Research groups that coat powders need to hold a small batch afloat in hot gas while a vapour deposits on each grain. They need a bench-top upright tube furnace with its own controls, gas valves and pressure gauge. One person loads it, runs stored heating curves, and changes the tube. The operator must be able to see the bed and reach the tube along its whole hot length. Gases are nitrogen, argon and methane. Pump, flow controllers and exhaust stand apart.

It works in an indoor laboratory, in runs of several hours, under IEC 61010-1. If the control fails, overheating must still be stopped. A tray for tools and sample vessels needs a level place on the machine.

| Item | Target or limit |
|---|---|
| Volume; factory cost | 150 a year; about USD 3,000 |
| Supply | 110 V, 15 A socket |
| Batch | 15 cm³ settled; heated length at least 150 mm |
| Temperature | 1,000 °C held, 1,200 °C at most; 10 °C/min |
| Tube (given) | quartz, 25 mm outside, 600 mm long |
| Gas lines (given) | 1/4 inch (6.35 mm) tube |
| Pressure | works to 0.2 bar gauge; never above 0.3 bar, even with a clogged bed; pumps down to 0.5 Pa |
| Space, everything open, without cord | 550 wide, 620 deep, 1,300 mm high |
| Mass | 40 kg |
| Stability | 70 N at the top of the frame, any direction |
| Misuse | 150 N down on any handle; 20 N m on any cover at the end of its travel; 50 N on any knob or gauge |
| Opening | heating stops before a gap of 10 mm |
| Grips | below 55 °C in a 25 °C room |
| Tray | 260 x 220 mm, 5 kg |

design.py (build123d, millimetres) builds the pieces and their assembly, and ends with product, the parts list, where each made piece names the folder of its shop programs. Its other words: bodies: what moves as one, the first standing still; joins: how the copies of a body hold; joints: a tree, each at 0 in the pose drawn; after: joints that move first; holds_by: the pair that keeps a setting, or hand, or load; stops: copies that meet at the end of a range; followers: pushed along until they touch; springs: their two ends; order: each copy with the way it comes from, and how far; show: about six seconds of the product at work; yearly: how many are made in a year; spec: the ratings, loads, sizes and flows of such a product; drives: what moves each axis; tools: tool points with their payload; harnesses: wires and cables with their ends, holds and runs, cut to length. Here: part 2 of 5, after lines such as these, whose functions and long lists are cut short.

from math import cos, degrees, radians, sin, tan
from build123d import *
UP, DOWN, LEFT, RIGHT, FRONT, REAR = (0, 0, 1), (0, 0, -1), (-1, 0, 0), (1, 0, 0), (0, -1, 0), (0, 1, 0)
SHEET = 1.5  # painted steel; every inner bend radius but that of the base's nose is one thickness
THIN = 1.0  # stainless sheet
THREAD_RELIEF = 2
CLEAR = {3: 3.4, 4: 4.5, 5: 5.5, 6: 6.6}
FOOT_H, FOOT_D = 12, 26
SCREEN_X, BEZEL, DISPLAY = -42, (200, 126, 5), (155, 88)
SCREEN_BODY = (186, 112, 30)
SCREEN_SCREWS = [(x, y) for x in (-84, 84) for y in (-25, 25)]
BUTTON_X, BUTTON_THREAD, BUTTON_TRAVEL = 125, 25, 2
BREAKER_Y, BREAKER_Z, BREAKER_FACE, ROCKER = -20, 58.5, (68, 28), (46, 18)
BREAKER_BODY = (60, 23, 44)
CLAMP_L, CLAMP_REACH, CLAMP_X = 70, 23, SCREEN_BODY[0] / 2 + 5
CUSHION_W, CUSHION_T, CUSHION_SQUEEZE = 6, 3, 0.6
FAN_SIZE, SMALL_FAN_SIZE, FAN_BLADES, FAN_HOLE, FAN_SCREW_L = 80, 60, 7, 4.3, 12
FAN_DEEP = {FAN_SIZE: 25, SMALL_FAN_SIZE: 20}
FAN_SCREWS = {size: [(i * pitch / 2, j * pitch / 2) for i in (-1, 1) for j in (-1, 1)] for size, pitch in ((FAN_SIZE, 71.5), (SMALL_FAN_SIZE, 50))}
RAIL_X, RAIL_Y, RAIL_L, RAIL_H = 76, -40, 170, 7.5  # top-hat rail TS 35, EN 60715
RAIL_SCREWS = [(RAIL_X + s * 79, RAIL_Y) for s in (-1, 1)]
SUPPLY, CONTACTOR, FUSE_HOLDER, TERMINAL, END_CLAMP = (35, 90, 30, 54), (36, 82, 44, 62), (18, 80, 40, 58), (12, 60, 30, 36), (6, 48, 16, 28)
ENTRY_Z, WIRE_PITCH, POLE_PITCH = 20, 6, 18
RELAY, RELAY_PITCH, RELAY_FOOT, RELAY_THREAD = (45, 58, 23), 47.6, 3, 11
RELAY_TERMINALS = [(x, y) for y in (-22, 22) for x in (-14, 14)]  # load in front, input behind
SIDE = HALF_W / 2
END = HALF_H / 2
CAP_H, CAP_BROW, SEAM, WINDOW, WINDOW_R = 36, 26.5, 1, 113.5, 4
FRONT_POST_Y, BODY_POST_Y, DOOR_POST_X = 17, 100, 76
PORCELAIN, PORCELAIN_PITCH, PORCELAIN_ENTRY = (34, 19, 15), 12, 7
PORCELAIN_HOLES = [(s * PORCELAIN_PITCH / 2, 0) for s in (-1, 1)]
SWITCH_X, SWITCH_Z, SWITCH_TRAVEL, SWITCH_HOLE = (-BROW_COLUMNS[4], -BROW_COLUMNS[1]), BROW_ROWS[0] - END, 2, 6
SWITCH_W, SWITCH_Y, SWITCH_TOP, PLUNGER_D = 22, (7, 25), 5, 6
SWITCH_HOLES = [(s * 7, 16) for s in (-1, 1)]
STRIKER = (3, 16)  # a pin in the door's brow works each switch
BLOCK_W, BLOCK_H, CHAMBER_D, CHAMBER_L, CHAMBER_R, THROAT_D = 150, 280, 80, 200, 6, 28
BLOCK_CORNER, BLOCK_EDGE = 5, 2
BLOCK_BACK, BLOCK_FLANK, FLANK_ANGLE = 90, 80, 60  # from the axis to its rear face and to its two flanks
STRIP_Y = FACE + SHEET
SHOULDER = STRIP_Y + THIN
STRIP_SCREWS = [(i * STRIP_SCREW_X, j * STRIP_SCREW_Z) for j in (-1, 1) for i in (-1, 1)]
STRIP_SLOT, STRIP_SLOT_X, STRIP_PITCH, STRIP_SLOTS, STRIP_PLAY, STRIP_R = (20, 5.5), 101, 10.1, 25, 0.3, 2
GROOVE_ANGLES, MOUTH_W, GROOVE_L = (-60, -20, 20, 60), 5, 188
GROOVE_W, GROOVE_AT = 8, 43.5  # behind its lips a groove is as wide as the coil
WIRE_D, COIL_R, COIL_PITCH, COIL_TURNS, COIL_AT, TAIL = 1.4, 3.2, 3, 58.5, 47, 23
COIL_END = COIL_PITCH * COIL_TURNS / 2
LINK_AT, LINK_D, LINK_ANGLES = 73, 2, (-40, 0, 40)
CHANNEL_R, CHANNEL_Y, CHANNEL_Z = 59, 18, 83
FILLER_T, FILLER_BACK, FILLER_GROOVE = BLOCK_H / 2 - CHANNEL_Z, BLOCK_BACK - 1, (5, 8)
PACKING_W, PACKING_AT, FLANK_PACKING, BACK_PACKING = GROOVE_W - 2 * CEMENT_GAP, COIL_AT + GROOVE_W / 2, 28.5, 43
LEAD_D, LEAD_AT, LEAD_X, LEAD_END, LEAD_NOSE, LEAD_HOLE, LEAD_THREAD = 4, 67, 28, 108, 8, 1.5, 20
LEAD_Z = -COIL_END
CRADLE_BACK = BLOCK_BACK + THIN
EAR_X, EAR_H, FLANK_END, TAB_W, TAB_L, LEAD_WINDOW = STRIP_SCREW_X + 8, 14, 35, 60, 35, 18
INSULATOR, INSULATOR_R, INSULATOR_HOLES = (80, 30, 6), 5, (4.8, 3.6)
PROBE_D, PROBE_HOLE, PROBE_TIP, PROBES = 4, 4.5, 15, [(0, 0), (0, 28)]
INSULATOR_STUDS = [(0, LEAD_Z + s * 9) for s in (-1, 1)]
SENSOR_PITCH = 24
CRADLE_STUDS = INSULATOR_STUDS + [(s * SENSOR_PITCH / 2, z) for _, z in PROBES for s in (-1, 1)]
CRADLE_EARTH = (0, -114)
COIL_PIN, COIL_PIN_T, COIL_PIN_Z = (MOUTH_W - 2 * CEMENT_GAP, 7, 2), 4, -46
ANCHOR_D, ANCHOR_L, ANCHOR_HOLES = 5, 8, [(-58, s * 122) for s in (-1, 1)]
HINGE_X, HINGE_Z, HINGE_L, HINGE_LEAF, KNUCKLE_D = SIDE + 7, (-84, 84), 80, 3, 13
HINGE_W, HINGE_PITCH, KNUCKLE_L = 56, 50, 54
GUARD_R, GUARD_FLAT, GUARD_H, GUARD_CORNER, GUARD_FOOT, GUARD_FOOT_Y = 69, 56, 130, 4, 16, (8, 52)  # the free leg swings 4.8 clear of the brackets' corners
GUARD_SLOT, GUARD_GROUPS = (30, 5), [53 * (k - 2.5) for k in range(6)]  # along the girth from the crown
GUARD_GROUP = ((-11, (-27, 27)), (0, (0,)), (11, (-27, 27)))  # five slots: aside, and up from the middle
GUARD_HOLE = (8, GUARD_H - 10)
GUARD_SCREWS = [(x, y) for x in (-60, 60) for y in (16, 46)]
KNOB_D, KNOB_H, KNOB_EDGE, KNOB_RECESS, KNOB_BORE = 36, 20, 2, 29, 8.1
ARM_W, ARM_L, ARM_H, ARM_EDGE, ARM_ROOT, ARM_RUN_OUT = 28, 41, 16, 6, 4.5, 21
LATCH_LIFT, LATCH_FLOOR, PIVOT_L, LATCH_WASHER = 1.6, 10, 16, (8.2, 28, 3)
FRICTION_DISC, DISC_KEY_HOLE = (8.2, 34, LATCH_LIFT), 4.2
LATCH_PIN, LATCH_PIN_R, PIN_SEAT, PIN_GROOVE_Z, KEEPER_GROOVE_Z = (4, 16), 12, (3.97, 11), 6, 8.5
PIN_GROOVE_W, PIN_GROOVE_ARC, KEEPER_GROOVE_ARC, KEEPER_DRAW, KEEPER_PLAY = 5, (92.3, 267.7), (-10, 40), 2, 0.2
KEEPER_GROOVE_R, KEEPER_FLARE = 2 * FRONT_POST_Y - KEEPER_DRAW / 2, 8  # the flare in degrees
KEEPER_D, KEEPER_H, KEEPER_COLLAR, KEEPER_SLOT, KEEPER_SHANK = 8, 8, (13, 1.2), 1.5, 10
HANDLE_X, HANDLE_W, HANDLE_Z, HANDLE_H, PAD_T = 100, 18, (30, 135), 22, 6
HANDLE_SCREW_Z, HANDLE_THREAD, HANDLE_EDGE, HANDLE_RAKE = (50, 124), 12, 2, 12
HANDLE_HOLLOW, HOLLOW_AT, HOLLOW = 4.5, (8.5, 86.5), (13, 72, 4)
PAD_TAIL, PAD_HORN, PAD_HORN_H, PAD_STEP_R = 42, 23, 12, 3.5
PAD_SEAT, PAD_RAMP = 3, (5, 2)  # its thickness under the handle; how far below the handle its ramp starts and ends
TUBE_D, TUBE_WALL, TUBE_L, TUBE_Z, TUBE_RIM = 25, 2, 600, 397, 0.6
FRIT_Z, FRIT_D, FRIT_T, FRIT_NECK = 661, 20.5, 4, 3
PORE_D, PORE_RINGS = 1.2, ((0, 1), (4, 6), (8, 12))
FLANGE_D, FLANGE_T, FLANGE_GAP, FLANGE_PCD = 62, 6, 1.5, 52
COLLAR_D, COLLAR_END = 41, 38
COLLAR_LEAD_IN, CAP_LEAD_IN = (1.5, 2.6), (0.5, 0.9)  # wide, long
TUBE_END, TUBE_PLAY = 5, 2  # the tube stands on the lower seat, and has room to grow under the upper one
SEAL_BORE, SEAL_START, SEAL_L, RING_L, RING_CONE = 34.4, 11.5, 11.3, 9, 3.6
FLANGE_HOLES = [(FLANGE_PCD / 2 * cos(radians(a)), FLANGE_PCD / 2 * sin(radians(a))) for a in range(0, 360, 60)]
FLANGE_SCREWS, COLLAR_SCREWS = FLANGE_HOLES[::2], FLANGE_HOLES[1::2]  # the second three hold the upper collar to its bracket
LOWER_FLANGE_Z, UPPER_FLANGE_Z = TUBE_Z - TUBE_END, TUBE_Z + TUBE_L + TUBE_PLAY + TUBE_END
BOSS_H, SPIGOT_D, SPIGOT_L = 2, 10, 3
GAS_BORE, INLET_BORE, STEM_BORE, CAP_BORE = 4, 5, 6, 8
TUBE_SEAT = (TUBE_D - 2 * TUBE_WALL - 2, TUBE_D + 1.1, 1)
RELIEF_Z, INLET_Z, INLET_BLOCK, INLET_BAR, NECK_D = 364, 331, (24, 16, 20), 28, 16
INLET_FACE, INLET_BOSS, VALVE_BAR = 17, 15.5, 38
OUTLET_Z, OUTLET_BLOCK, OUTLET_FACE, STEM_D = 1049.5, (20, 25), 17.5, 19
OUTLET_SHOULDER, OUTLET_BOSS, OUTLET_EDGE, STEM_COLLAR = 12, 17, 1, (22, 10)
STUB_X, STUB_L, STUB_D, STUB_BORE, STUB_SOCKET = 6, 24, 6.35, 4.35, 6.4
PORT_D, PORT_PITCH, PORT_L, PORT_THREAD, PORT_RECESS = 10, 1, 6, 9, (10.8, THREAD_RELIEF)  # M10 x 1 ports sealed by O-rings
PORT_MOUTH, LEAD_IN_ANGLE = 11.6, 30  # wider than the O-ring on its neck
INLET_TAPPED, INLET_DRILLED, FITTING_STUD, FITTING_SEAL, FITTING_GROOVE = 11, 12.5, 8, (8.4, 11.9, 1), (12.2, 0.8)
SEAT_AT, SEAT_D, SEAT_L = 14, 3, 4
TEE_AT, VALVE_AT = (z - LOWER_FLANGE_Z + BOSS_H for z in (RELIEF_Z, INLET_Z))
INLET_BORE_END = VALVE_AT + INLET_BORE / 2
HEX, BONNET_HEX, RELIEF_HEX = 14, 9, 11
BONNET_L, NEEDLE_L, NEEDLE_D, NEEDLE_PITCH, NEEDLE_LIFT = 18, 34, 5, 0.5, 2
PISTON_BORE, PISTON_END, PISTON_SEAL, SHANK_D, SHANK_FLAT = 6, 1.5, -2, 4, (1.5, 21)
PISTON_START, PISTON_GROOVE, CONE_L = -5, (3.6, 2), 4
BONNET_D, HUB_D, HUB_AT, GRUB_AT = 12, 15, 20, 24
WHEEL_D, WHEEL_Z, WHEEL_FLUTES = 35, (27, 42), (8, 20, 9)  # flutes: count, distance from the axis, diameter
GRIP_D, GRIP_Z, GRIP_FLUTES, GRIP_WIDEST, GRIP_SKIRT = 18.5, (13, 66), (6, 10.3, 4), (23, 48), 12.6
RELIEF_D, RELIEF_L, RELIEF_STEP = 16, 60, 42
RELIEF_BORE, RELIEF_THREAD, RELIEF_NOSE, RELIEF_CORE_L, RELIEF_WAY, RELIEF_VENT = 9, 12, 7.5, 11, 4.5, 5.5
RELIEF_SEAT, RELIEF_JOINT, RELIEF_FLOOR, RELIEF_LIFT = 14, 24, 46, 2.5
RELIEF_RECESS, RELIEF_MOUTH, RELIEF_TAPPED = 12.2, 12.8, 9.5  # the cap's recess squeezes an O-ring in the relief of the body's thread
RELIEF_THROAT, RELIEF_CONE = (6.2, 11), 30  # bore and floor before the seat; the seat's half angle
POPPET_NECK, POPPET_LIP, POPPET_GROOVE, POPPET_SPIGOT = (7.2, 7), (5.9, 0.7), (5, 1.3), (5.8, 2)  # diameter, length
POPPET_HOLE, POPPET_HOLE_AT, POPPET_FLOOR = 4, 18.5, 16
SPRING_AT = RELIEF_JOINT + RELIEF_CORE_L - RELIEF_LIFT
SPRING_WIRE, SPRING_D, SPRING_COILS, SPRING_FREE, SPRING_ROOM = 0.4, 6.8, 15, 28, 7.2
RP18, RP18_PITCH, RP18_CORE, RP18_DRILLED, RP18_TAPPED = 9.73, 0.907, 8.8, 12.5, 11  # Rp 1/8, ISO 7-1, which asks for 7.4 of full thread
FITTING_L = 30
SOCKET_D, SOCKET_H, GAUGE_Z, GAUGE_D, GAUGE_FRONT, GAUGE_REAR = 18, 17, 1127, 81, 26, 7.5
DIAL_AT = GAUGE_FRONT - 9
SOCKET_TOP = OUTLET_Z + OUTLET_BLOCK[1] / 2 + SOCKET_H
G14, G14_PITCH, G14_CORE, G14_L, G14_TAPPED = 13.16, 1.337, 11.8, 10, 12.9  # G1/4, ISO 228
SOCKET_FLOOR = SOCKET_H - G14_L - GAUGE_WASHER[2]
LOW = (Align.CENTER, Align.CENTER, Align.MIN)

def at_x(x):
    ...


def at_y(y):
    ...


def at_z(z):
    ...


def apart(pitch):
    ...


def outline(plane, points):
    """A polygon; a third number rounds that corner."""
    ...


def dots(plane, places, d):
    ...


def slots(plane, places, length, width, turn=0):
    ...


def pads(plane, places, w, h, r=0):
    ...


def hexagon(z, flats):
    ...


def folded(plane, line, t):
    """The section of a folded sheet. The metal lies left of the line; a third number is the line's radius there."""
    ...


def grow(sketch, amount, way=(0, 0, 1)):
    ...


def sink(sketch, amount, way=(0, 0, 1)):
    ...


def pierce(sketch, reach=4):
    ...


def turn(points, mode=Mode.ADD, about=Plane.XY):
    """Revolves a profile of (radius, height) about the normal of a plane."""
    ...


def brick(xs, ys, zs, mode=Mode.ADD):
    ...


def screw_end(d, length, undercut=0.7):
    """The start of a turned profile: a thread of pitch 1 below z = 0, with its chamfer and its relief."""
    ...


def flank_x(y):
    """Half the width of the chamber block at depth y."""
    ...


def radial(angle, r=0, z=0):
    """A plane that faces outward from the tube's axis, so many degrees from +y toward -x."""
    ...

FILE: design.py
def guard_plane(run):
    """The tangent plane of a guard, so far along its girth from the crown."""
    quarter = radians(90) * GUARD_R
    arc = max(-quarter, min(quarter, run))
    plane = radial(90 * arc / quarter, GUARD_R)
    return Plane(plane.origin + (0, GUARD_FLAT - abs(run - arc), 0), plane.x_dir, plane.z_dir)


def make_tube_guard():
    """A rolled U of slotted sheet with a foot folded in from each flat."""
    r, foot = GUARD_R, GUARD_FOOT_Y
    with BuildPart() as p:
        grow(slots(at_z(2 * THIN), [(0, 0)], 2 * (GUARD_FLAT + r), 2 * r, 90), GUARD_H - 2 * THIN)
        sink(slots(Plane.XY, [(0, 0)], 2 * (GUARD_FLAT + r - THIN), 2 * (r - THIN), 90), GUARD_H)
        brick((-r, r), (-GUARD_FLAT - r, 0), (0, GUARD_H), Mode.SUBTRACT)
        fillet(p.edges().filter_by(Axis.X).group_by(Axis.Y)[0].group_by(Axis.Z)[-1], GUARD_CORNER)
        for line in ([(r - GUARD_FOOT, 0), (r, 0), (r, 4)], [(-r, 4), (-r, 0), (GUARD_FOOT - r, 0)]):
            grow(folded(at_y(foot[0]), line, THIN), foot[1] - foot[0], (0, 1, 0))
        pierce(dots(Plane.XY, GUARD_SCREWS, CLEAR[4]))
        for middle in GUARD_GROUPS:
            for aside, rows in GUARD_GROUP:
                pierce(slots(guard_plane(middle + aside), [(0, GUARD_H / 2 + z) for z in rows], *GUARD_SLOT, 90))
        pierce(dots(at_x(r), [GUARD_HOLE], CLEAR[4]))
    return p.part


def latch_plan():
    # The arm's root keeps the cutter's radius
    with BuildSketch(at_z(LATCH_LIFT)) as s:
        Circle(KNOB_D / 2)
        Rectangle(ARM_L, ARM_W, align=(Align.MIN, Align.CENTER))
        fillet(s.vertices().filter_by_position(Axis.X, 1, KNOB_D / 2), ARM_ROOT)
    return s.sketch


def keeper_groove():
    """Off centre, so that it draws the keeper in"""
    with BuildSketch() as s:
        SlotArc(Edge.make_circle(KEEPER_GROOVE_R, Plane((0, KEEPER_DRAW, 0)), *KEEPER_GROOVE_ARC), KEEPER_D + KEEPER_DRAW + KEEPER_PLAY)
    return s.sketch


def keeper_mouth():
    """Flares the groove, so that it catches a door that stands 4 ajar"""
    start = Vector(KEEPER_GROOVE_R, KEEPER_DRAW)
    with BuildSketch() as s:
        SlotCenterPoint(start + Vector(0, ARM_W / 4).rotate(Axis.Z, -KEEPER_FLARE), start, KEEPER_D + KEEPER_DRAW + KEEPER_PLAY)
    return s.sketch


def pin_groove():
    """Its ends stop the latch after half a turn"""
    with BuildSketch() as s:
        SlotArc(Edge.make_circle(LATCH_PIN_R, Plane.XY, *PIN_GROOVE_ARC), PIN_GROOVE_W)
    return s.sketch


def make_latch():
    """Knob and arm in one. Turned half round, the groove under the arm draws the keeper in."""
    r, side, low = KNOB_D / 2, ARM_W / 2 + 1, ARM_H - ARM_EDGE
    with BuildPart() as p:
        grow(latch_plan(), ARM_H - LATCH_LIFT)
        # The arm's round edges run out short of the knob
        for s in (-1, 1):
            with BuildSketch(Plane((ARM_RUN_OUT, s * side, 0), (0, -s, 0), (-s, 0, 0))) as edge:
                add(outline(Plane.XY, [(0, low), (ARM_EDGE + 1, low), (ARM_EDGE + 1, KNOB_H), (0, KNOB_H)]))
                with Locations((ARM_EDGE + 1, low)):
                    Circle(ARM_EDGE, mode=Mode.SUBTRACT)
            sink(edge.sketch, ARM_L, RIGHT)
            revolve(edge.sketch, Axis((ARM_RUN_OUT, s * side, 0), (0, 0, -s)), 90, mode=Mode.SUBTRACT)
        turn([(0, ARM_H), (r, ARM_H), (r, KNOB_H, KNOB_EDGE), (0, KNOB_H)])
        sink(dots(at_z(LATCH_FLOOR), [(0, 0)], KNOB_RECESS), KNOB_H)
        sink(dots(Plane.XY, [(0, 0)], KNOB_BORE), KNOB_H)
        sink(keeper_groove(), KEEPER_GROOVE_Z)
        sink(keeper_mouth(), KEEPER_GROOVE_Z)
        sink(pin_groove(), PIN_GROOVE_Z)
    return p.part


def make_friction_disc():
    """The stop pin keeps it from turning, and the wave washer presses the latch on it: 0.18 N m"""
    with BuildPart() as p:
        add(ring(*FRICTION_DISC))
        pierce(dots(Plane.XY, [(0, -LATCH_PIN_R)], DISC_KEY_HOLE))
    return p.part


def make_latch_washer():
    """Seats the wave washer in the knob's recess."""
    return ring(*LATCH_WASHER)


def make_keeper():
    r, collar, step = KEEPER_D / 2, KEEPER_COLLAR[0] / 2, KEEPER_COLLAR[1]
    with BuildPart() as p:
        turn(screw_end(6, KEEPER_SHANK) + [(collar, 0), (collar, step), (r, step), (r, KEEPER_H, 1), (0, KEEPER_H)])
        brick((-KEEPER_SLOT / 2, KEEPER_SLOT / 2), (-r, r), (KEEPER_H - KEEPER_SLOT, KEEPER_H), Mode.SUBTRACT)
    return p.part


def handle_side():
    z0, z1 = HANDLE_Z
    return outline(Plane.YZ, [(0, z0), (HANDLE_H, z0 + HANDLE_RAKE, 5), (HANDLE_H, z1, 6), (0, z1)])


def handle_hollow(x):
    return pads(at_x(x), [HOLLOW_AT], *HOLLOW)


def make_handle():
    """A pull with a finger hollow in each side; y = 0 lies on its pad."""
    with BuildPart() as p:
        extrude(handle_side(), HANDLE_W / 2, both=True)
        fillet([e for f in p.faces().filter_by(Axis.X) for e in f.edges() if e.center().Y > 0.1], HANDLE_EDGE)
        for s in (-1, 1):
            pierce(handle_hollow(s * HANDLE_W / 2), HANDLE_HOLLOW)
        sink(dots(Plane.XZ, [(0, z) for z in HANDLE_SCREW_Z], 4), HANDLE_THREAD, REAR)
    return p.part


def pad_side():
    # The step stands off the handle for the cutter's radius
    tail, step, tip = HANDLE_Z[0] - PAD_TAIL, HANDLE_Z[1] + PAD_STEP_R, HANDLE_Z[1] + PAD_HORN
    brow, foot = (HANDLE_Z[0] - below for below in PAD_RAMP)
    return outline(Plane.YZ, [(0, tail), (PAD_T, tail), (PAD_T, brow), (PAD_SEAT, foot, PAD_STEP_R), (PAD_SEAT, step, PAD_STEP_R),
                              (PAD_HORN_H, step), (PAD_HORN_H - 1, (step + tip) / 2, PAD_HORN), (PAD_T / 2, tip), (0, tip)])


def make_handle_pad():
    """Seats the handle, and keeps the door's heat from it."""
    with BuildPart() as p:
        extrude(pad_side(), HANDLE_W / 2, both=True)
        pierce(dots(Plane.XZ, [(0, z) for z in HANDLE_SCREW_Z], CLEAR[4]), PAD_T)
    return p.part


# ================================================================ heater
def block_side():
    """The right flank of a chamber block, from its shoulder to its back."""
    return [(flank_x(y), y) for y in (SHOULDER, BLOCK_BACK)]


def block_face():
    """It stands proud of the housing, and seals on the other half's."""
    return pads(Plane.XZ, [(0, 0)], BLOCK_W, BLOCK_H, BLOCK_CORNER)


def chamber_block(p):
    right, r, end = block_side(), CHAMBER_D / 2, CHAMBER_L / 2
    extrude(outline(Plane.XY, right + [(-x, y) for x, y in right[::-1]]), BLOCK_H / 2, both=True)
    grow(block_face(), SHOULDER, REAR)
    turn([(0, -end), (r, -end, CHAMBER_R), (r, end, CHAMBER_R), (0, end)], Mode.SUBTRACT, Plane((0, 0, 0), FRONT, UP))
    fillet(p.faces().sort_by(Axis.Y)[0].edges(), BLOCK_EDGE)
    pierce(dots(Plane.XY, [(0, 0)], THROAT_D), BLOCK_H)
    for angle in GROOVE_ANGLES:
        plane = radial(angle, r / 2)
        sink(slots(plane, [(0, 0)], GROOVE_L, MOUTH_W, 90), r, plane.z_dir)
        # The coil is laid in from the back, and cannot pass the mouth
        sink(slots(radial(angle, GROOVE_AT), [(0, 0)], GROOVE_L + GROOVE_W - MOUTH_W, GROOVE_W, 90), BLOCK_BACK, plane.z_dir)
    # A channel round the back at each end, open for the torch that welds the links to the coils' tails
    for s in (-1, 1):
        with BuildSketch(at_z(s * CHANNEL_Z)) as channel:
            with Locations((0, CHANNEL_Y + BLOCK_BACK / 2)):
                Rectangle(2 * BLOCK_W, BLOCK_BACK)
            Circle(CHANNEL_R, mode=Mode.SUBTRACT)
        sink(channel.sketch, FILLER_T, (0, 0, s))


def make_body_block():
    with BuildPart() as p:
        chamber_block(p)
        sink(dots(Plane.XZ, PROBES, PROBE_HOLE), BLOCK_BACK, (0, 1, 0))
    return p.part


def make_door_block():
    with BuildPart() as p:
        chamber_block(p)
        sink(dots(Plane.XZ, ANCHOR_HOLES, ANCHOR_D), ANCHOR_L, (0, 1, 0))
    return p.part


def filler_plan():
    right = [(flank_x(CHANNEL_Y), CHANNEL_Y), (flank_x(FILLER_BACK), FILLER_BACK)]
    with BuildSketch() as s:
        add(outline(Plane.XY, right + [(-x, y) for x, y in right[::-1]]))
        Circle(CHANNEL_R, mode=Mode.SUBTRACT)
        offset(amount=-0.5, kind=Kind.INTERSECTION)
    return s.sketch


def link_way(angle):
    """The middle of the groove for a link and its two tails."""
    legs = [[Vector(COIL_R, r).rotate(Axis.Z, a + angle) for r in (CHANNEL_R - FILLER_GROOVE[0], LINK_AT)] for a in GROOVE_ANGLES[1:3]]
    return [*legs[0], *legs[1][::-1]]


def upper_ways():
    return [link_way(angle) for angle in LINK_ANGLES[::2]]


def lower_ways():
    """For one link, two lead rods and the outer coils' tails. The filler lies upside down."""
    tails = [[Vector(COIL_R, r).rotate(Axis.Z, a) for r in (CHANNEL_R - FILLER_GROOVE[0], COIL_AT + TAIL)] for a in GROOVE_ANGLES[::3]]
    return [link_way(LINK_ANGLES[1]), *tails, *[[Vector(s * p.X, p.Y) for p in lead_corners()] for s in (1, -1)]]


def channel_filler(ways):
    """Closes a channel. It is put on from the block's end, and beds the welded wires in the cement of its grooves"""
    with BuildPart() as p:
        grow(filler_plan(), FILLER_T)
        with BuildSketch():
            for way in ways:
                for start, end in zip(way, way[1:]):
                    SlotCenterPoint((start + end) / 2, end, FILLER_GROOVE[0])
        extrude(amount=FILLER_GROOVE[1], mode=Mode.SUBTRACT)
    return p.part


def make_upper_filler():
    return channel_filler(upper_ways())


def make_lower_filler():
    return channel_filler(lower_ways())


def packing(deep):
    """A strip of fibre, cemented into a groove behind the coil; the cement keys into every turn"""
    with BuildPart() as p:
        brick(apart(PACKING_W), (0, deep), (-CHANNEL_Z, CHANNEL_Z))
    return p.part


def make_flank_packing():
    return packing(FLANK_PACKING)


def make_back_packing():
    return packing(BACK_PACKING)


def make_coil():
    """Its two tails point toward +y."""
    with BuildPart() as p:
        Cylinder(GROOVE_W / 2, 2 * COIL_END + WIRE_D + 0.2)
        Cylinder(2 * COIL_R - GROOVE_W / 2, GROOVE_L, mode=Mode.SUBTRACT)
        grow(dots(Plane.XZ, [(s * COIL_R, s * COIL_END) for s in (-1, 1)], WIRE_D), TAIL, (0, 1, 0))
    return p.part


def link_path():
    legs = [[Vector(COIL_R, r).rotate(Axis.Z, angle) for r in (CHANNEL_R + 1, LINK_AT)] for angle in GROOVE_ANGLES[1:3]]
    with BuildLine() as path:
        FilletPolyline(*legs[0], *legs[1][::-1], radius=1.5 * LINK_D)
    return path.wire()


def bent_wire(path, d):
    sweep(dots(Plane(path @ 0, z_dir=path % 0), [(0, 0)], d), path)


def make_coil_link():
    """A staple, lap-welded along the tails of two neighbouring coils"""
    with BuildPart() as p:
        bent_wire(link_path(), LINK_D)
    return p.part


def make_coil_pin():
    """An alumina stop cemented into the mouth of a groove: it lies against one lip, and cement fills the room to the other."""
    with BuildPart() as p:
        grow(pads(Plane.XY, [(0, 0)], *COIL_PIN), COIL_PIN_T)
    return p.part


def lead_corners():
    tail = radial(GROOVE_ANGLES[0], LEAD_AT)
    slant = tail.x_dir
    return [tail.origin - slant * LEAD_NOSE, tail.origin + slant * ((LEAD_X - tail.origin.X) / slant.X), Vector(LEAD_X, LEAD_END)]


def lead_path():
    with BuildLine() as path:
        FilletPolyline(*lead_corners(), radius=2 * LEAD_D)
    return path.wire()


def make_lead_rod():
    """An outer coil's tail is welded into one of its cross holes; nuts on its M4 end clamp it to the terminal plate"""
    with BuildPart() as p:
        bent_wire(lead_path(), LEAD_D)
        pierce(dots(radial(GROOVE_ANGLES[0], LEAD_AT), [(s * COIL_R, 0) for s in (-1, 1)], LEAD_HOLE))
    return p.part


def make_inner_shell():
    """The second wall: a cradle round the block, with four ears and two end tabs"""
    lip, heel, z, tab = flank_x(SHOULDER), flank_x(BLOCK_BACK), BLOCK_H / 2, BLOCK_BACK - TAB_L
    with BuildPart() as p:
        extrude(folded(Plane.XY, [(-EAR_X, SHOULDER), (-lip, SHOULDER), (-heel, BLOCK_BACK), (heel, BLOCK_BACK), (lip, SHOULDER), (EAR_X, SHOULDER)], THIN), z, both=True)
        for s in (-1, 1):
            pierce(pads(radial(s * FLANK_ANGLE, BLOCK_FLANK), [(s * 2 * FLANK_END, 0)], 2 * FLANK_END, BLOCK_H - 2 * EAR_H), FLANK_END)
        for line in ([(tab, z), (BLOCK_BACK, z), (BLOCK_BACK, z - 4)], [(BLOCK_BACK, 4 - z), (BLOCK_BACK, -z), (tab, -z)]):
            pierce(pads(at_y(BLOCK_BACK), [(0, line[1][1])], TAB_W + 4 * THIN, 6 * THIN))
            extrude(folded(Plane.YZ, line, THIN), TAB_W / 2, both=True)
        pierce(dots(at_y(SHOULDER), STRIP_SCREWS, CLEAR[4]))
        back = at_y(BLOCK_BACK)
        pierce(dots(back, [(s * LEAD_X, LEAD_Z) for s in (-1, 1)], LEAD_WINDOW))
        pierce(dots(back, PROBES, PROBE_D + 3))
        pierce(dots(back, CRADLE_STUDS, 3))
        pierce(dots(back, [CRADLE_EARTH], 4))
    return p.part


def make_vent_strip():
    """Covers the air gap, and clamps the block by its shoulder."""
    with BuildPart() as p:
        brick((BLOCK_W / 2 + STRIP_PLAY, WINDOW - STRIP_PLAY), (0, THIN), apart(BLOCK_H))
        fillet(p.edges().filter_by(Axis.Y), STRIP_R)
        pierce(slots(Plane.XZ, [(STRIP_SLOT_X, STRIP_PITCH * (k - STRIP_SLOTS // 2)) for k in range(STRIP_SLOTS)], *STRIP_SLOT))
        pierce(dots(Plane.XZ, STRIP_SCREWS[1::2], CLEAR[4]))
    return p.part


def make_terminal_plate():
    """Holds the two lead rods clear of the inner shell"""
    with BuildPart() as p:
        grow(pads(Plane.XY, [(0, 0)], *INSULATOR[:2], INSULATOR_R), INSULATOR[2])
        sink(dots(Plane.XY, [(s * LEAD_X, 0) for s in (-1, 1)], INSULATOR_HOLES[0]), INSULATOR[2])
        sink(dots(Plane.XY, [(x, z - LEAD_Z) for x, z in INSULATOR_STUDS], INSULATOR_HOLES[1]), INSULATOR[2])
    return p.part


# ================================================================ gas path
def ring(bore, outside, length):
    with BuildPart() as p:
        Cylinder(outside / 2, length, align=LOW)
        Cylinder(bore / 2, length, align=LOW, mode=Mode.SUBTRACT)
    return p.part


def tube_wall(r):
    """One side of the wall; it is drawn in where the flame has shrunk it onto the frit."""
    neck = r - (TUBE_D - 2 * TUBE_WALL - FRIT_D) / 2
    low, high = FRIT_Z - TUBE_Z, FRIT_Z + FRIT_T - TUBE_Z
    return [(r, 0, TUBE_RIM), (r, low - FRIT_NECK), (neck, low), (neck, high), (r, high + FRIT_NECK), (r, TUBE_L, TUBE_RIM)]


def make_quartz_tube():
    with BuildPart() as p:
        turn(tube_wall(TUBE_D / 2) + tube_wall(TUBE_D / 2 - TUBE_WALL)[::-1])
    return p.part


def make_frit():
    """Carries the powder, and spreads the gas across the bore. It slides into the drawn tube with 0.5 of play."""
    with BuildPart() as p:
        Cylinder(FRIT_D / 2, FRIT_T, align=LOW)
        for r, count in PORE_RINGS:
            with PolarLocations(r, count):
                Hole(PORE_D / 2)
    return p.part


def make_flange_cap():
    """Its spigot presses the O-rings until its shoulder meets the collar."""
    r, boss, spigot, bore, stop = FLANGE_D / 2, COLLAR_D / 2, SEAL_BORE / 2 - 0.1, TUBE_D / 2 + 0.5, FLANGE_T + FLANGE_GAP
    seat = TUBE_END - TUBE_SEAT[2]
    with BuildPart() as p:
        turn([(SPIGOT_D / 2, -BOSS_H), (boss, -BOSS_H), (boss, 0), (r - 0.5, 0), (r, 0.5), (r, FLANGE_T - 0.5), (r - 0.5, FLANGE_T), (boss, FLANGE_T), (boss, stop),
              (spigot, stop), (spigot, SEAL_START - 0.3), (spigot - 0.3, SEAL_START), (bore + CAP_LEAD_IN[0], SEAL_START), (bore, SEAL_START - CAP_LEAD_IN[1]), (bore, seat),
              (CAP_BORE / 2, seat), (CAP_BORE / 2, SPIGOT_L - BOSS_H), (SPIGOT_D / 2, SPIGOT_L - BOSS_H)])
        sink(dots(Plane.XY, FLANGE_SCREWS, CLEAR[4]), FLANGE_T)
    return p.part


def make_flange_collar():
    """Quick coupling for a furnace tube of 25: its bore is 1 over."""
    r, neck, seal, bore = FLANGE_D / 2, COLLAR_D / 2, SEAL_BORE / 2, TUBE_D / 2 + 0.5
    z0, z1, floor = FLANGE_T + FLANGE_GAP, 2 * FLANGE_T + FLANGE_GAP, SEAL_START + SEAL_L
    with BuildPart() as p:
        turn([(seal + 0.7, z0), (r - 0.5, z0), (r, z0 + 0.5), (r, z1 - 0.5), (r - 0.5, z1), (neck, z1), (neck, COLLAR_END - 1), (neck - 1, COLLAR_END),
              (bore + COLLAR_LEAD_IN[0], COLLAR_END), (bore, COLLAR_END - COLLAR_LEAD_IN[1]), (bore, floor), (seal, floor), (seal, z0 + 2)])
        sink(dots(at_z(z0), FLANGE_HOLES, 4), FLANGE_T)
    return p.part


def make_pressure_ring():
    """Its two cones of 45 degrees wedge the O-rings onto the tube"""
    bore, r = TUBE_D / 2 + 0.5, SEAL_BORE / 2 - 0.1
    with BuildPart() as p:
        turn([(bore + RING_CONE, 0), (r, 0), (r, RING_L), (bore + RING_CONE, RING_L), (bore, RING_L - RING_CONE), (bore, RING_CONE)])
    return p.part


def make_tube_seat():
    """Keeps the metal off the tube's end. Pressed into its recess, it stays in a lifted cap"""
    return ring(*TUBE_SEAT)


def port(plane, floor):
    """M10 x 1 with a lead-in and a recess for its O-ring, sunk into the face that the plane lies on. Four turns engage, and bear as much as the hollow neck in them."""
    for d, depth in (PORT_RECESS, (PORT_D, PORT_THREAD), (PORT_D - PORT_PITCH, floor)):
        sink(dots(plane, [(0, 0)], d), depth, -plane.z_dir)
    mouth, recess = PORT_MOUTH / 2, PORT_RECESS[0] / 2
    deep = (mouth - recess) / tan(radians(LEAD_IN_ANGLE))
    turn([(0, 0), (mouth, 0), (recess, -deep), (0, -deep)], Mode.SUBTRACT, plane)


def port_nose():
    """The start of the profile of what screws into a port; the O-ring lies in its relief."""
    return screw_end(PORT_D, PORT_L, 0.8)


def spanner_flats(length):
    """A hexagon on z = 0, its corners chamfered at both ends."""
    r = HEX / 2 - 0.1
    grow(hexagon(0, HEX), length)
    turn([(0, 0), (r, 0), (r + 2, 1.2), (r + 2, length - 1.2), (r, length), (0, length)], Mode.INTERSECT)


def valve_room(plane):
    """Port and seat of a needle valve; the port's core hole is its chamber."""
    port(plane, SEAT_AT)
    sink(dots(plane, [(0, 0)], SEAT_D), SEAT_AT + SEAT_L, -plane.z_dir)

def inlet_blank():
    """The inlet body as it leaves the lathe."""
    h, tee, valve, bar, neck = INLET_BLOCK[2], TEE_AT, VALVE_AT, INLET_BAR / 2, NECK_D / 2 - 0.25
    with BuildPart() as p:
        turn([(0, valve - h / 2), (VALVE_BAR / 2, valve - h / 2), (VALVE_BAR / 2, valve + h / 2), (neck, valve + h / 2), (neck, tee - h / 2), (bar, tee - h / 2),
              (bar, tee + h / 2), (neck, tee + h / 2), (neck, 0), (SPIGOT_D / 2 - 0.05, 0), (SPIGOT_D / 2 - 0.05, SPIGOT_L), (0, SPIGOT_L)])
    return p.part


def make_inlet_body():
    """Stem, relief tee and angle valve in one; z = 0 lies on the cap."""
    (w, d, h), tee, valve = INLET_BLOCK, TEE_AT, VALVE_AT
    with BuildPart() as p:
        add(inlet_blank())
        for s in (-1, 1):
            brick((s * w / 2, s * w), (-w, w), (valve - h, 0), Mode.SUBTRACT)
            brick((-w, w), (s * d / 2, s * w), (valve - h, 0), Mode.SUBTRACT)
        grow(dots(Plane.YZ, [(0, valve)], INLET_BOSS), INLET_FACE, LEFT)
        # Passages
        valve_room(Plane((w / 2, 0, valve), z_dir=RIGHT))
        port(Plane((-w / 2, 0, tee), z_dir=LEFT), w / 2)
        for bore, depth in ((PORT_D, INLET_TAPPED), (PORT_D - PORT_PITCH, INLET_DRILLED)):
            sink(dots(at_x(-INLET_FACE), [(0, valve)], bore), depth, RIGHT)
        sink(dots(at_z(INLET_BORE_END), [(0, 0)], INLET_BORE), SPIGOT_L - INLET_BORE_END)
    return p.part


def make_outlet_stem():
    length, r, spigot = OUTLET_Z - OUTLET_BLOCK[1] / 2 - UPPER_FLANGE_Z - BOSS_H, STEM_D / 2, SPIGOT_D / 2 - 0.05
    collar, step = STEM_COLLAR[0] / 2, length - STEM_COLLAR[1]
    with BuildPart() as p:
        turn([(0, -SPIGOT_L), (spigot, -SPIGOT_L), (spigot, 0), (r, 0), (r, step - 1), (collar, step), (collar, length - 2), (r - 1, length),
              (spigot, length), (spigot, length + SPIGOT_L), (0, length + SPIGOT_L)])
        Hole(STEM_BORE / 2)
    return p.part


def make_outlet_body():
    """The gauge sits on the through bore; the needle shuts the way from there to the outlet."""
    w, h = OUTLET_BLOCK
    with BuildPart() as p:
        extrude(pads(Plane.XY, [((OUTLET_SHOULDER - w / 2) / 2, 0)], OUTLET_SHOULDER + w / 2, w, OUTLET_EDGE), h / 2, both=True)
        grow(dots(Plane.YZ, [(0, 0)], OUTLET_BOSS), OUTLET_FACE, (1, 0, 0))
        # Passages
        Hole(GAS_BORE / 2)
        for s in (-1, 1):
            pierce(dots(at_z(s * h / 2), [(0, 0)], SPIGOT_D), SPIGOT_L)
        valve_room(Plane((OUTLET_FACE, 0, 0), z_dir=(1, 0, 0)))
        sink(dots(Plane.XZ, [(STUB_X, 0)], GAS_BORE), w, (0, 1, 0))
        pierce(dots(at_y(w / 2), [(STUB_X, 0)], STUB_SOCKET), SPIGOT_L)
    return p.part


def make_outlet_stub():
    """Weld end of 1/4-inch tube"""
    return ring(STUB_BORE, STUB_D, STUB_L)


def make_gauge_socket():
    """G1/4 inside."""
    r, spigot, bore, end = SOCKET_D / 2, SPIGOT_D / 2 - 0.05, GAS_BORE / 2, SOCKET_H - G14_TAPPED
    with BuildPart() as p:
        turn([(bore, -SPIGOT_L), (spigot, -SPIGOT_L), (spigot, 0), (r, 0), (r, SOCKET_H - 1), (r - 1, SOCKET_H), (G14 / 2, SOCKET_H), (G14 / 2, end),
              (G14_CORE / 2, end), (G14_CORE / 2, SOCKET_FLOOR), (bore, SOCKET_FLOOR)])
    return p.part


def make_valve_bonnet():
    """The needle's O-ring runs in the smooth bore, so that its M5 x 0.5 thread stays out of the gas."""
    r, bore, step = BONNET_D / 2, PISTON_BORE / 2, PISTON_END + NEEDLE_LIFT
    with BuildPart() as p:
        spanner_flats(BONNET_HEX)
        turn(port_nose() + [(r, 0), (r, BONNET_L - 0.5), (r - 0.5, BONNET_L), (0, BONNET_L)])
        Hole(NEEDLE_D / 2)
        turn([(0, -PORT_L), (bore + 0.3, -PORT_L), (bore, 0.8 - PORT_L), (bore, step), (0, step)], Mode.SUBTRACT)
    return p.part


def make_valve_needle():
    """Cone, seal piston, thread and a flat for the knob's screw"""
    seat, piston, r, shank, start = SEAT_D / 2, PISTON_BORE / 2 - 0.05, NEEDLE_D / 2, SHANK_D / 2 - 0.02, PISTON_END + 3 * NEEDLE_PITCH
    (tip, heel), (near, far), groove = (z - SEAT_AT for z in apart(CONE_L)), (z + PISTON_SEAL for z in apart(PISTON_GROOVE[1])), PISTON_GROOVE[0] / 2
    with BuildPart() as p:
        turn([(0, tip), (seat - 0.5, tip), (seat + 0.5, heel), (seat + 0.5, PISTON_START - 0.5), (piston, PISTON_START),
              (piston, near), (groove, near), (groove, far), (piston, far), (piston, PISTON_END),
              (r - 0.4, PISTON_END), (r - 0.4, start), (r, start), (r, BONNET_L + 1), (shank, BONNET_L + 1.5), (shank, NEEDLE_L), (0, NEEDLE_L)])
        brick((-r, r), (SHANK_FLAT[0], r), (SHANK_FLAT[1], NEEDLE_L), Mode.SUBTRACT)
    return p.part


def knob_cuts(flutes):
    """Flutes, the bore for the needle and the thread for the set screw."""
    count, reach, d = flutes
    with PolarLocations(reach, count, 180 / count + 90):
        Cylinder(d / 2, GRIP_Z[1], align=LOW, mode=Mode.SUBTRACT)
    sink(dots(Plane.XY, [(0, 0)], SHANK_D), NEEDLE_L)
    sink(dots(Plane.XZ, [(0, GRUB_AT)], 3), 12, REAR)


def make_inlet_knob():
    z0, z1 = WHEEL_Z
    with BuildPart() as p:
        turn([(0, HUB_AT), (HUB_D / 2, HUB_AT), (HUB_D / 2 + 1, z0), (WHEEL_D / 2, z0, 3), (WHEEL_D / 2, z1, 4), (0, z1)])
        knob_cuts(WHEEL_FLUTES)
    return p.part


def make_outlet_knob():
    (z0, z1), skirt, neck = GRIP_Z, GRIP_SKIRT / 2, GRIP_SKIRT / 2 + 1.5
    with BuildPart() as p:
        turn([(0, HUB_AT), (skirt, HUB_AT), (skirt, z0), (neck, z0), (GRIP_D / 2, GRIP_WIDEST[0]), (GRIP_D / 2, GRIP_WIDEST[1]), (neck, GRIP_WIDEST[1] + 2), (HUB_D / 2, z1, 4), (0, z1)])
        knob_cuts(GRIP_FLUTES)
    return p.part


def relief_cone(d):
    """The point of the relief valve's seat that has this diameter."""
    return d / 2, RELIEF_SEAT + (d - POPPET_NECK[0]) / 2 / tan(radians(RELIEF_CONE))


def make_relief_body():
    """Its conical seat wedges the poppet's O-ring; the cap screws onto its M12 x 1 end."""
    r, cap_end = HEX / 2 - 0.1, [(x, RELIEF_JOINT - z) for x, z in screw_end(RELIEF_THREAD, RELIEF_NOSE)[::-1]]
    throat, floor = RELIEF_THROAT
    with BuildPart() as p:
        spanner_flats(RELIEF_HEX)
        turn(port_nose() + [(r, 0), (r, RELIEF_JOINT)] + cap_end)
        Hole(RELIEF_WAY / 2)
        turn([(0, floor), (throat / 2, floor), relief_cone(throat), relief_cone(RELIEF_BORE), (RELIEF_BORE / 2, RELIEF_L), (0, RELIEF_L)], Mode.SUBTRACT)
    return p.part


def make_relief_cap():
    """All that the valve lets out leaves by the Rp 1/8 port in its end; the exhaust line's taper fitting seals in the thread, and needs no face."""
    r, crest, recess, room, z = RELIEF_D / 2, RELIEF_THREAD / 2, RELIEF_RECESS / 2, SPRING_ROOM / 2, RELIEF_JOINT
    core, tapped, lead_in = z + RELIEF_CORE_L, z + RELIEF_TAPPED, (RELIEF_MOUTH / 2 - recess) / tan(radians(LEAD_IN_ANGLE))
    with BuildPart() as p:
        turn([(RELIEF_MOUTH / 2, z), (r, z), (r, RELIEF_STEP), (r - 0.7, RELIEF_STEP + 1), (r - 0.7, RELIEF_L - 2.5), (r - 1.5, RELIEF_L), (0, RELIEF_L), (0, RELIEF_FLOOR),
              (room, RELIEF_FLOOR), (room, core), (crest - 0.5, core), (crest - 0.5, tapped), (crest, tapped),
              (crest, z + THREAD_RELIEF), (recess, z + THREAD_RELIEF), (recess, z + lead_in)])
        for d, depth in ((RP18, RP18_TAPPED), (RP18_CORE, RP18_DRILLED), (RELIEF_VENT, RELIEF_L - RELIEF_FLOOR)):
            sink(dots(at_z(RELIEF_L), [(0, 0)], d), depth, DOWN)
    return p.part


def make_relief_poppet():
    """A lip keeps its O-ring in the groove, and its neck meets the seat when the ring is squeezed by a fifth. Gas passes through its cross hole and bore"""
    lip, groove, neck, spigot = (d / 2 for d, _ in (POPPET_LIP, POPPET_GROOVE, POPPET_NECK, POPPET_SPIGOT))
    guide, z, end = RELIEF_BORE / 2 - 0.05, RELIEF_SEAT, SPRING_AT + POPPET_SPIGOT[1]
    flank, step = z - POPPET_GROOVE[1], z + POPPET_NECK[1]
    tip = flank - POPPET_LIP[1]
    with BuildPart() as p:
        turn([(0, tip), (lip - 0.3, tip), (lip, tip + 0.3), (lip, flank), (groove, flank), (groove, z), (neck, z), (neck, step), (guide - 0.3, step), (guide, step + 0.3),
              (guide, SPRING_AT), (spigot, SPRING_AT), (spigot, end), (0, end)])
        sink(dots(at_z(POPPET_FLOOR), [(0, 0)], RELIEF_WAY), RELIEF_L)
        pierce(dots(Plane.XZ, [(0, POPPET_HOLE_AT)], POPPET_HOLE), RELIEF_BORE)
    return p.part


def make_relief_spring():
    """It presses with 0.83 N, and the O-ring meets the cone on a circle of 6.9: the poppet lifts at 0.022 MPa, and is fully open at 0.026"""
    return ring(SPRING_D - 2 * SPRING_WIRE, SPRING_D, RELIEF_FLOOR - SPRING_AT)


# ================================================================ bought units
def make_inlet_fitting():
    """Compression fitting for 1/4-inch tube; its seal lies in a groove of its shoulder."""
    with BuildPart() as p:
        spanner_flats(6)
        sink(dots(Plane.XY, [(0, 0)], FITTING_GROOVE[0]), FITTING_GROOVE[1])
        turn(screw_end(PORT_D, FITTING_STUD, (PORT_D - FITTING_SEAL[0]) / 2) + [(FITTING_SEAL[0] / 2, 1), (5.5, 1), (5.5, FITTING_L), (0, FITTING_L)])
        grow(dots(at_z(7), [(0, 0)], 14), 8)
        grow(hexagon(FITTING_L - 14, 13), 13)
        Hole(GAS_BORE / 2)
        sink(dots(at_z(FITTING_L - 16), [(0, 0)], 6.6), 16)
    return p.part


def make_fitting_seal():
    """DIN 3869; its narrow side faces the port."""
    bore, r, high = FITTING_SEAL[0] / 2, FITTING_SEAL[1] / 2, FITTING_SEAL[2]
    with BuildPart() as p:
        turn([(bore, high), (bore, high / 2), (bore + 0.6, 0), (r - 0.3, 0), (r, high / 2), (r, high)])
    return p.part


def make_gauge_case():
    """z points out of the dial, y up."""
    r, foot = GAUGE_D / 2, SOCKET_TOP - GAUGE_Z
    with BuildPart() as p:
        turn([(0, -GAUGE_REAR), (r - 2.5, -GAUGE_REAR, 6), (r - 2.5, DIAL_AT - 3), (r, DIAL_AT - 3), (r, GAUGE_FRONT, 4), (r - 7, GAUGE_FRONT), (r - 9, GAUGE_FRONT - 2), (r - 9, DIAL_AT), (0, DIAL_AT)])
        brick((-7, 7), (foot + 1, 6 - r), (-7, 7))
        grow(dots(at_y(foot + 1), [(0, 0)], G14), G14_L + 1, (0, -1, 0))
        sink(dots(at_y(foot + 8), [(0, 0)], 3), 20, (0, -1, 0))
        sink(dots(at_z(DIAL_AT - 6), [(0, 0)], 2.1), 8)
    return p.part


def make_gauge_dial():
    r = GAUGE_D / 2 - 9
    with BuildPart() as p:
        add(ring(3, 2 * r, 1))
        with BuildSketch(at_z(1)):
            for k in range(33):
                length = 3 if k % 4 else 6
                with PolarLocations(r - 3 - length / 2, 1, 225 - k * 270 / 32):
                    Rectangle(length, 0.7)
        extrude(amount=-0.3, mode=Mode.SUBTRACT)
    return p.part


def make_gauge_pointer():
    with BuildPart() as p:
        grow(outline(at_z(2), [(-22, -1), (0, -1.4), (24, -0.5), (24, 0.5), (0, 1.4), (-22, 1)]), 0.6)
        turn([(0, -6), (1, -6), (1, 1.5), (3, 1.5), (3, 4.5), (0, 4.5)])
    return p.part


def make_gauge_marker():
    """The short second hand, which lies on the dial and marks a reading."""
    with BuildPart() as p:
        grow(outline(at_z(1), [(-12, -0.6), (0, -2), (10, -0.8), (10, 0.8), (0, 2), (-12, 0.6)]), 0.3)
        Hole(1.1)
    return p.part


def make_gauge_window():
    with BuildPart() as p:
        Cylinder(GAUGE_D / 2 - 9, 2, align=LOW)
    return p.part


def hinge_leaf(way, knuckles):
    """One leaf about the hinge's axis, lying along +y or -y."""
    x = SIDE - HINGE_X
    brick((x, x + HINGE_LEAF), (way * 7.5, way * HINGE_W / 2), (-HINGE_L / 2, HINGE_L / 2))
    for z0, z1 in knuckles:
        brick((x, x + HINGE_LEAF), (way * 1, way * 8), (z0, z1))
        grow(dots(at_z(z0), [(0, 0)], KNUCKLE_D), z1 - z0)
    pierce(dots(at_x(x), [(way * FRONT_POST_Y, s * HINGE_PITCH / 2) for s in (-1, 1)], CLEAR[5]))


def make_hinge_fixed_leaf():
    with BuildPart() as p:
        hinge_leaf(1, [(-HINGE_L / 2, -KNUCKLE_L / 2), (KNUCKLE_L / 2, HINGE_L / 2)])
        Cylinder(2.97, HINGE_L)
    return p.part


def make_hinge_door_leaf():
    with BuildPart() as p:
        hinge_leaf(-1, [apart(KNUCKLE_L - 0.1)])
        Hole(3)
    return p.part


def make_screen_case():
    with BuildPart() as p:
        grow(pads(Plane.XY, [(0, 0)], *BEZEL[:2], 5), BEZEL[2])
        chamfer(p.edges().group_by(Axis.Z)[-1], 1.5)
        grow(pads(Plane.XY, [(0, 0)], *SCREEN_BODY[:2], 2), SCREEN_BODY[2], (0, 0, -1))
        sink(pads(at_z(BEZEL[2] - 2), [(0, 0)], *DISPLAY), 2)
        sink(dots(at_z(-SCREEN_BODY[2]), SCREEN_SCREWS, 4), 8)
    return p.part


def make_screen_glass():
    with BuildPart() as p:
        Box(*DISPLAY, 1.2, align=LOW)
    return p.part


def make_clamp_cushion():
    with BuildPart() as p:
        Box(CUSHION_W, CLAMP_L, CUSHION_T, align=LOW)
    return p.part


def make_button_case():
    r = BUTTON_THREAD / 2
    with BuildPart() as p:
        turn([(0, -34), (10, -34), (10, -16), (r, -16), (r, 0), (14.5, 0), (14.5, 1), (12, 3), (9.05, 3), (9.05, -8), (0, -8)])
    return p.part


def make_button_plunger():
    with BuildPart() as p:
        turn([(0, BUTTON_TRAVEL - 8), (9, BUTTON_TRAVEL - 8), (9, 4, 1.5), (0, 4)])
    return p.part


def make_breaker_case():
    w, h, deep = BREAKER_BODY
    with BuildPart() as p:
        grow(pads(Plane.XY, [(0, 0)], *BREAKER_FACE, 2), 2)
        brick((-w / 2, w / 2), (-h / 2, h / 2), (-deep, 0))
        for s in (-1, 1):
            extrude(outline(Plane.XZ, [(s * w / 2, -SHEET), (s * (w / 2 + 0.8), -SHEET), (s * w / 2, -8)]), 6, both=True)
        sink(pads(at_z(-10), [(0, 0)], ROCKER[0] + 3, ROCKER[1] + 0.2), 12)
        pierce(dots(Plane.XZ, [(0, -2)], 3.1), ROCKER[1] / 2 + 1.6)
    return p.part


def make_breaker_rocker():
    w, h = ROCKER
    with BuildPart() as p:
        extrude(outline(Plane.XZ, [(-w / 2, -3), (w / 2, -3), (w / 2, 6), (0, 4.5), (-w / 2, 6)]), h / 2, both=True)
        extrude(dots(Plane.XZ, [(0, 0)], 3), h / 2 + 1.5, both=True)
    return p.part


def make_fan_frame(size):
    hub, deep = size / 5, FAN_DEEP[size]
    with BuildPart() as p:
        grow(pads(Plane.XY, [(0, 0)], size, size, 4), deep)
        sink(dots(Plane.XY, [(0, 0)], size - 4), deep)
        for strut in ((size - 2, 4), (4, size - 2)):
            grow(pads(at_z(deep - 3), [(0, 0)], *strut), 3)
        turn([(0, 6), (4, 6), (4, deep - 3), (hub, deep - 3), (hub, deep), (0, deep)])
        sink(dots(Plane.XY, FAN_SCREWS[size], FAN_HOLE), deep)
    return p.part


def make_fan_rotor(size):
    hub, root, chord, tip, top = size / 5, 0.15 * size, size / 9, size / 2 - 4.5, FAN_DEEP[size] - 4
    rise = top / 3
    with BuildPart() as p:
        turn([(0, 2), (hub, 2, 2), (hub, top), (4.03, top), (4.03, 5.95), (0, 5.95)])
        for k in range(FAN_BLADES):
            plane = radial(k * 360 / FAN_BLADES, root, top / 2 + 1)
            grow(outline(plane, [(-chord, -rise), (1.5 - chord, -rise), (chord, rise), (chord - 1.5, rise)]), tip - root, plane.z_dir)
    return p.part


def make_din_rail():
    with BuildPart() as p:
        right = [(13.5, 0), (13.5, RAIL_H - 1), (17.5, RAIL_H - 1), (17.5, RAIL_H), (12.5, RAIL_H), (12.5, 1)]
        extrude(outline(Plane.YZ, right + [(-y, z) for y, z in right[::-1]]), RAIL_L / 2, both=True)
        pierce(dots(Plane.XY, [(x - RAIL_X, 0) for x, _ in RAIL_SCREWS], CLEAR[4]))
    return p.part


def rail_unit(size, rear=(), front=()):
    """A unit that snaps onto the top-hat rail, with screw terminals at these x in its ends; z = 0 lies on the rail."""
    width, length, shoulder, height = size
    right = [(17.6, 0), (17.6, -1), (17, -1), (17.6, -4), (length / 2, -4), (length / 2, shoulder), (22.5, shoulder), (22.5, height)]
    extrude(outline(Plane.YZ, right + [(-y, z) for y, z in right[::-1]]), width / 2, both=True)
    for side, terminals in ((1, rear), (-1, front)):
        for x in terminals:
            screw = [(x, side * (length / 2 - 4))]
            pierce(pads(at_y(side * length / 2), [(x, ENTRY_Z)], 4, 5), 7)
            sink(dots(at_z(shoulder), screw, 4.5), 3, DOWN)
            sink(pads(at_z(shoulder), screw, 0.8, 4), 4, DOWN)


def make_power_supply():
    with BuildPart() as p:
        rail_unit(SUPPLY, apart(WIRE_PITCH), apart(POLE_PITCH))
        for side in (-1, 1):
            pierce(pads(at_y(side * SUPPLY[1] / 2), [(4 * k, 7) for k in range(-3, 4)], 2, 12), 2)
    return p.part


def make_contactor():
    """The coil's terminals are in the front shoulder."""
    with BuildPart() as p:
        rail_unit(CONTACTOR, apart(POLE_PITCH), apart(POLE_PITCH))
        sink(pads(at_z(CONTACTOR[2]), [(x, -30) for x in apart(WIRE_PITCH)], 3, 3), 7, DOWN)
        sink(pads(at_z(CONTACTOR[3]), [(0, 0)], 8, 5), 1, DOWN)
    return p.part


def make_fuse_holder():
    """The fuse tips out with its carrier."""
    top = FUSE_HOLDER[3]
    with BuildPart() as p:
        rail_unit(FUSE_HOLDER, [0], [0])
        extrude(outline(Plane.YZ, [(-19, top), (19, top), (21, top + 7), (17, top + 7), (12, top + 2), (-19, top + 2)]), 7, both=True)
    return p.part


def make_terminal_block():
    with BuildPart() as p:
        rail_unit(TERMINAL, apart(WIRE_PITCH), apart(WIRE_PITCH))
    return p.part


def make_end_clamp():
    with BuildPart() as p:
        rail_unit(END_CLAMP)
        pierce(pads(Plane.YZ, [(y, 15) for y in apart(20)], 14, 16, 2))
    return p.part


def make_solid_state_relay():
    places = [(0, y) for y in apart(RELAY_PITCH)]
    with BuildPart() as p:
        grow(pads(Plane.XY, [(0, 0)], *RELAY[:2], 2), RELAY[2])
        sink(pads(at_z(RELAY_FOOT), places, 11, 12), RELAY[2])
        pierce(dots(Plane.XY, places, CLEAR[4]))
        grow(dots(at_z(RELAY[2]), RELAY_TERMINALS, 4), 1)
        grow(dots(at_z(RELAY[2] + 1), RELAY_TERMINALS, 7), 2.5)
        sink(pads(at_z(RELAY[2] + 2.5), RELAY_TERMINALS, 8, 1), 1)
    return p.part


def make_thermocouple():
    tip = PROBE_TIP - CRADLE_BACK
    with BuildPart() as p:
        grow(slots(Plane.XY, [(0, 0)], SENSOR_PITCH + 10, 12), 1)
        pierce(dots(Plane.XY, [(x, 0) for x in apart(SENSOR_PITCH)], CLEAR[3]))
        turn([(0, tip), (PROBE_D / 2, tip, 1.5), (PROBE_D / 2, 0), (7, 0), (7, 16), (0, 16)])
    return p.part


def make_door_switch():
    """About its plunger, which points to -y; y = 0 lies on the cap's front wall."""
    with BuildPart() as p:
        brick(apart(SWITCH_W), SWITCH_Y, (SHEET - END - SWITCH_Z, SWITCH_TOP))
        pierce(dots(Plane.XY, SWITCH_HOLES, 3.2), 10)
        sink(dots(Plane.XZ, [(0, 0)], PLUNGER_D + 0.1), SWITCH_Y[1] - 3, REAR)
    return p.part


def make_door_switch_plunger():
    tip, tail = STRIKER[1] - 2 * STRIP_Y - SWITCH_TRAVEL, SWITCH_Y[1] - 4 - SWITCH_TRAVEL
    with BuildPart() as p:
        turn([(0, -tail), (PLUNGER_D / 2, -tail), (PLUNGER_D / 2, -tip, 0.5), (0, -tip)], about=Plane.XZ)
    return p.part


def make_porcelain_block():
    """Three ways; the wires run along y, and each has its screw at the bottom of a well."""
    ways = [k * PORCELAIN_PITCH for k in (-1, 0, 1)]
    screws = [(x, y) for x in ways for y in apart(11)]
    with BuildPart() as p:
        grow(pads(Plane.XY, [(0, 0)], *PORCELAIN[:2], 2), PORCELAIN[2])
        sink(dots(Plane.XY, PORCELAIN_HOLES, 3.6), PORCELAIN[2])
        sink(dots(at_z(PORCELAIN[2]), screws, 5), 4, DOWN)
        sink(pads(at_z(PORCELAIN[2]), screws, 0.8, 4), 4.8, DOWN)
        for y in apart(PORCELAIN[1]):
            pierce(dots(at_y(y), [(x, PORCELAIN_ENTRY) for x in ways], 4), 7)
    return p.part


def make_foot(high, grip):
    with BuildPart() as p:
        turn([(2.2, 0), (FOOT_D / 2, 0), (FOOT_D / 2 - 1, -high, 2), (5, -high), (5, -grip), (2.2, -grip)])
    return p.part
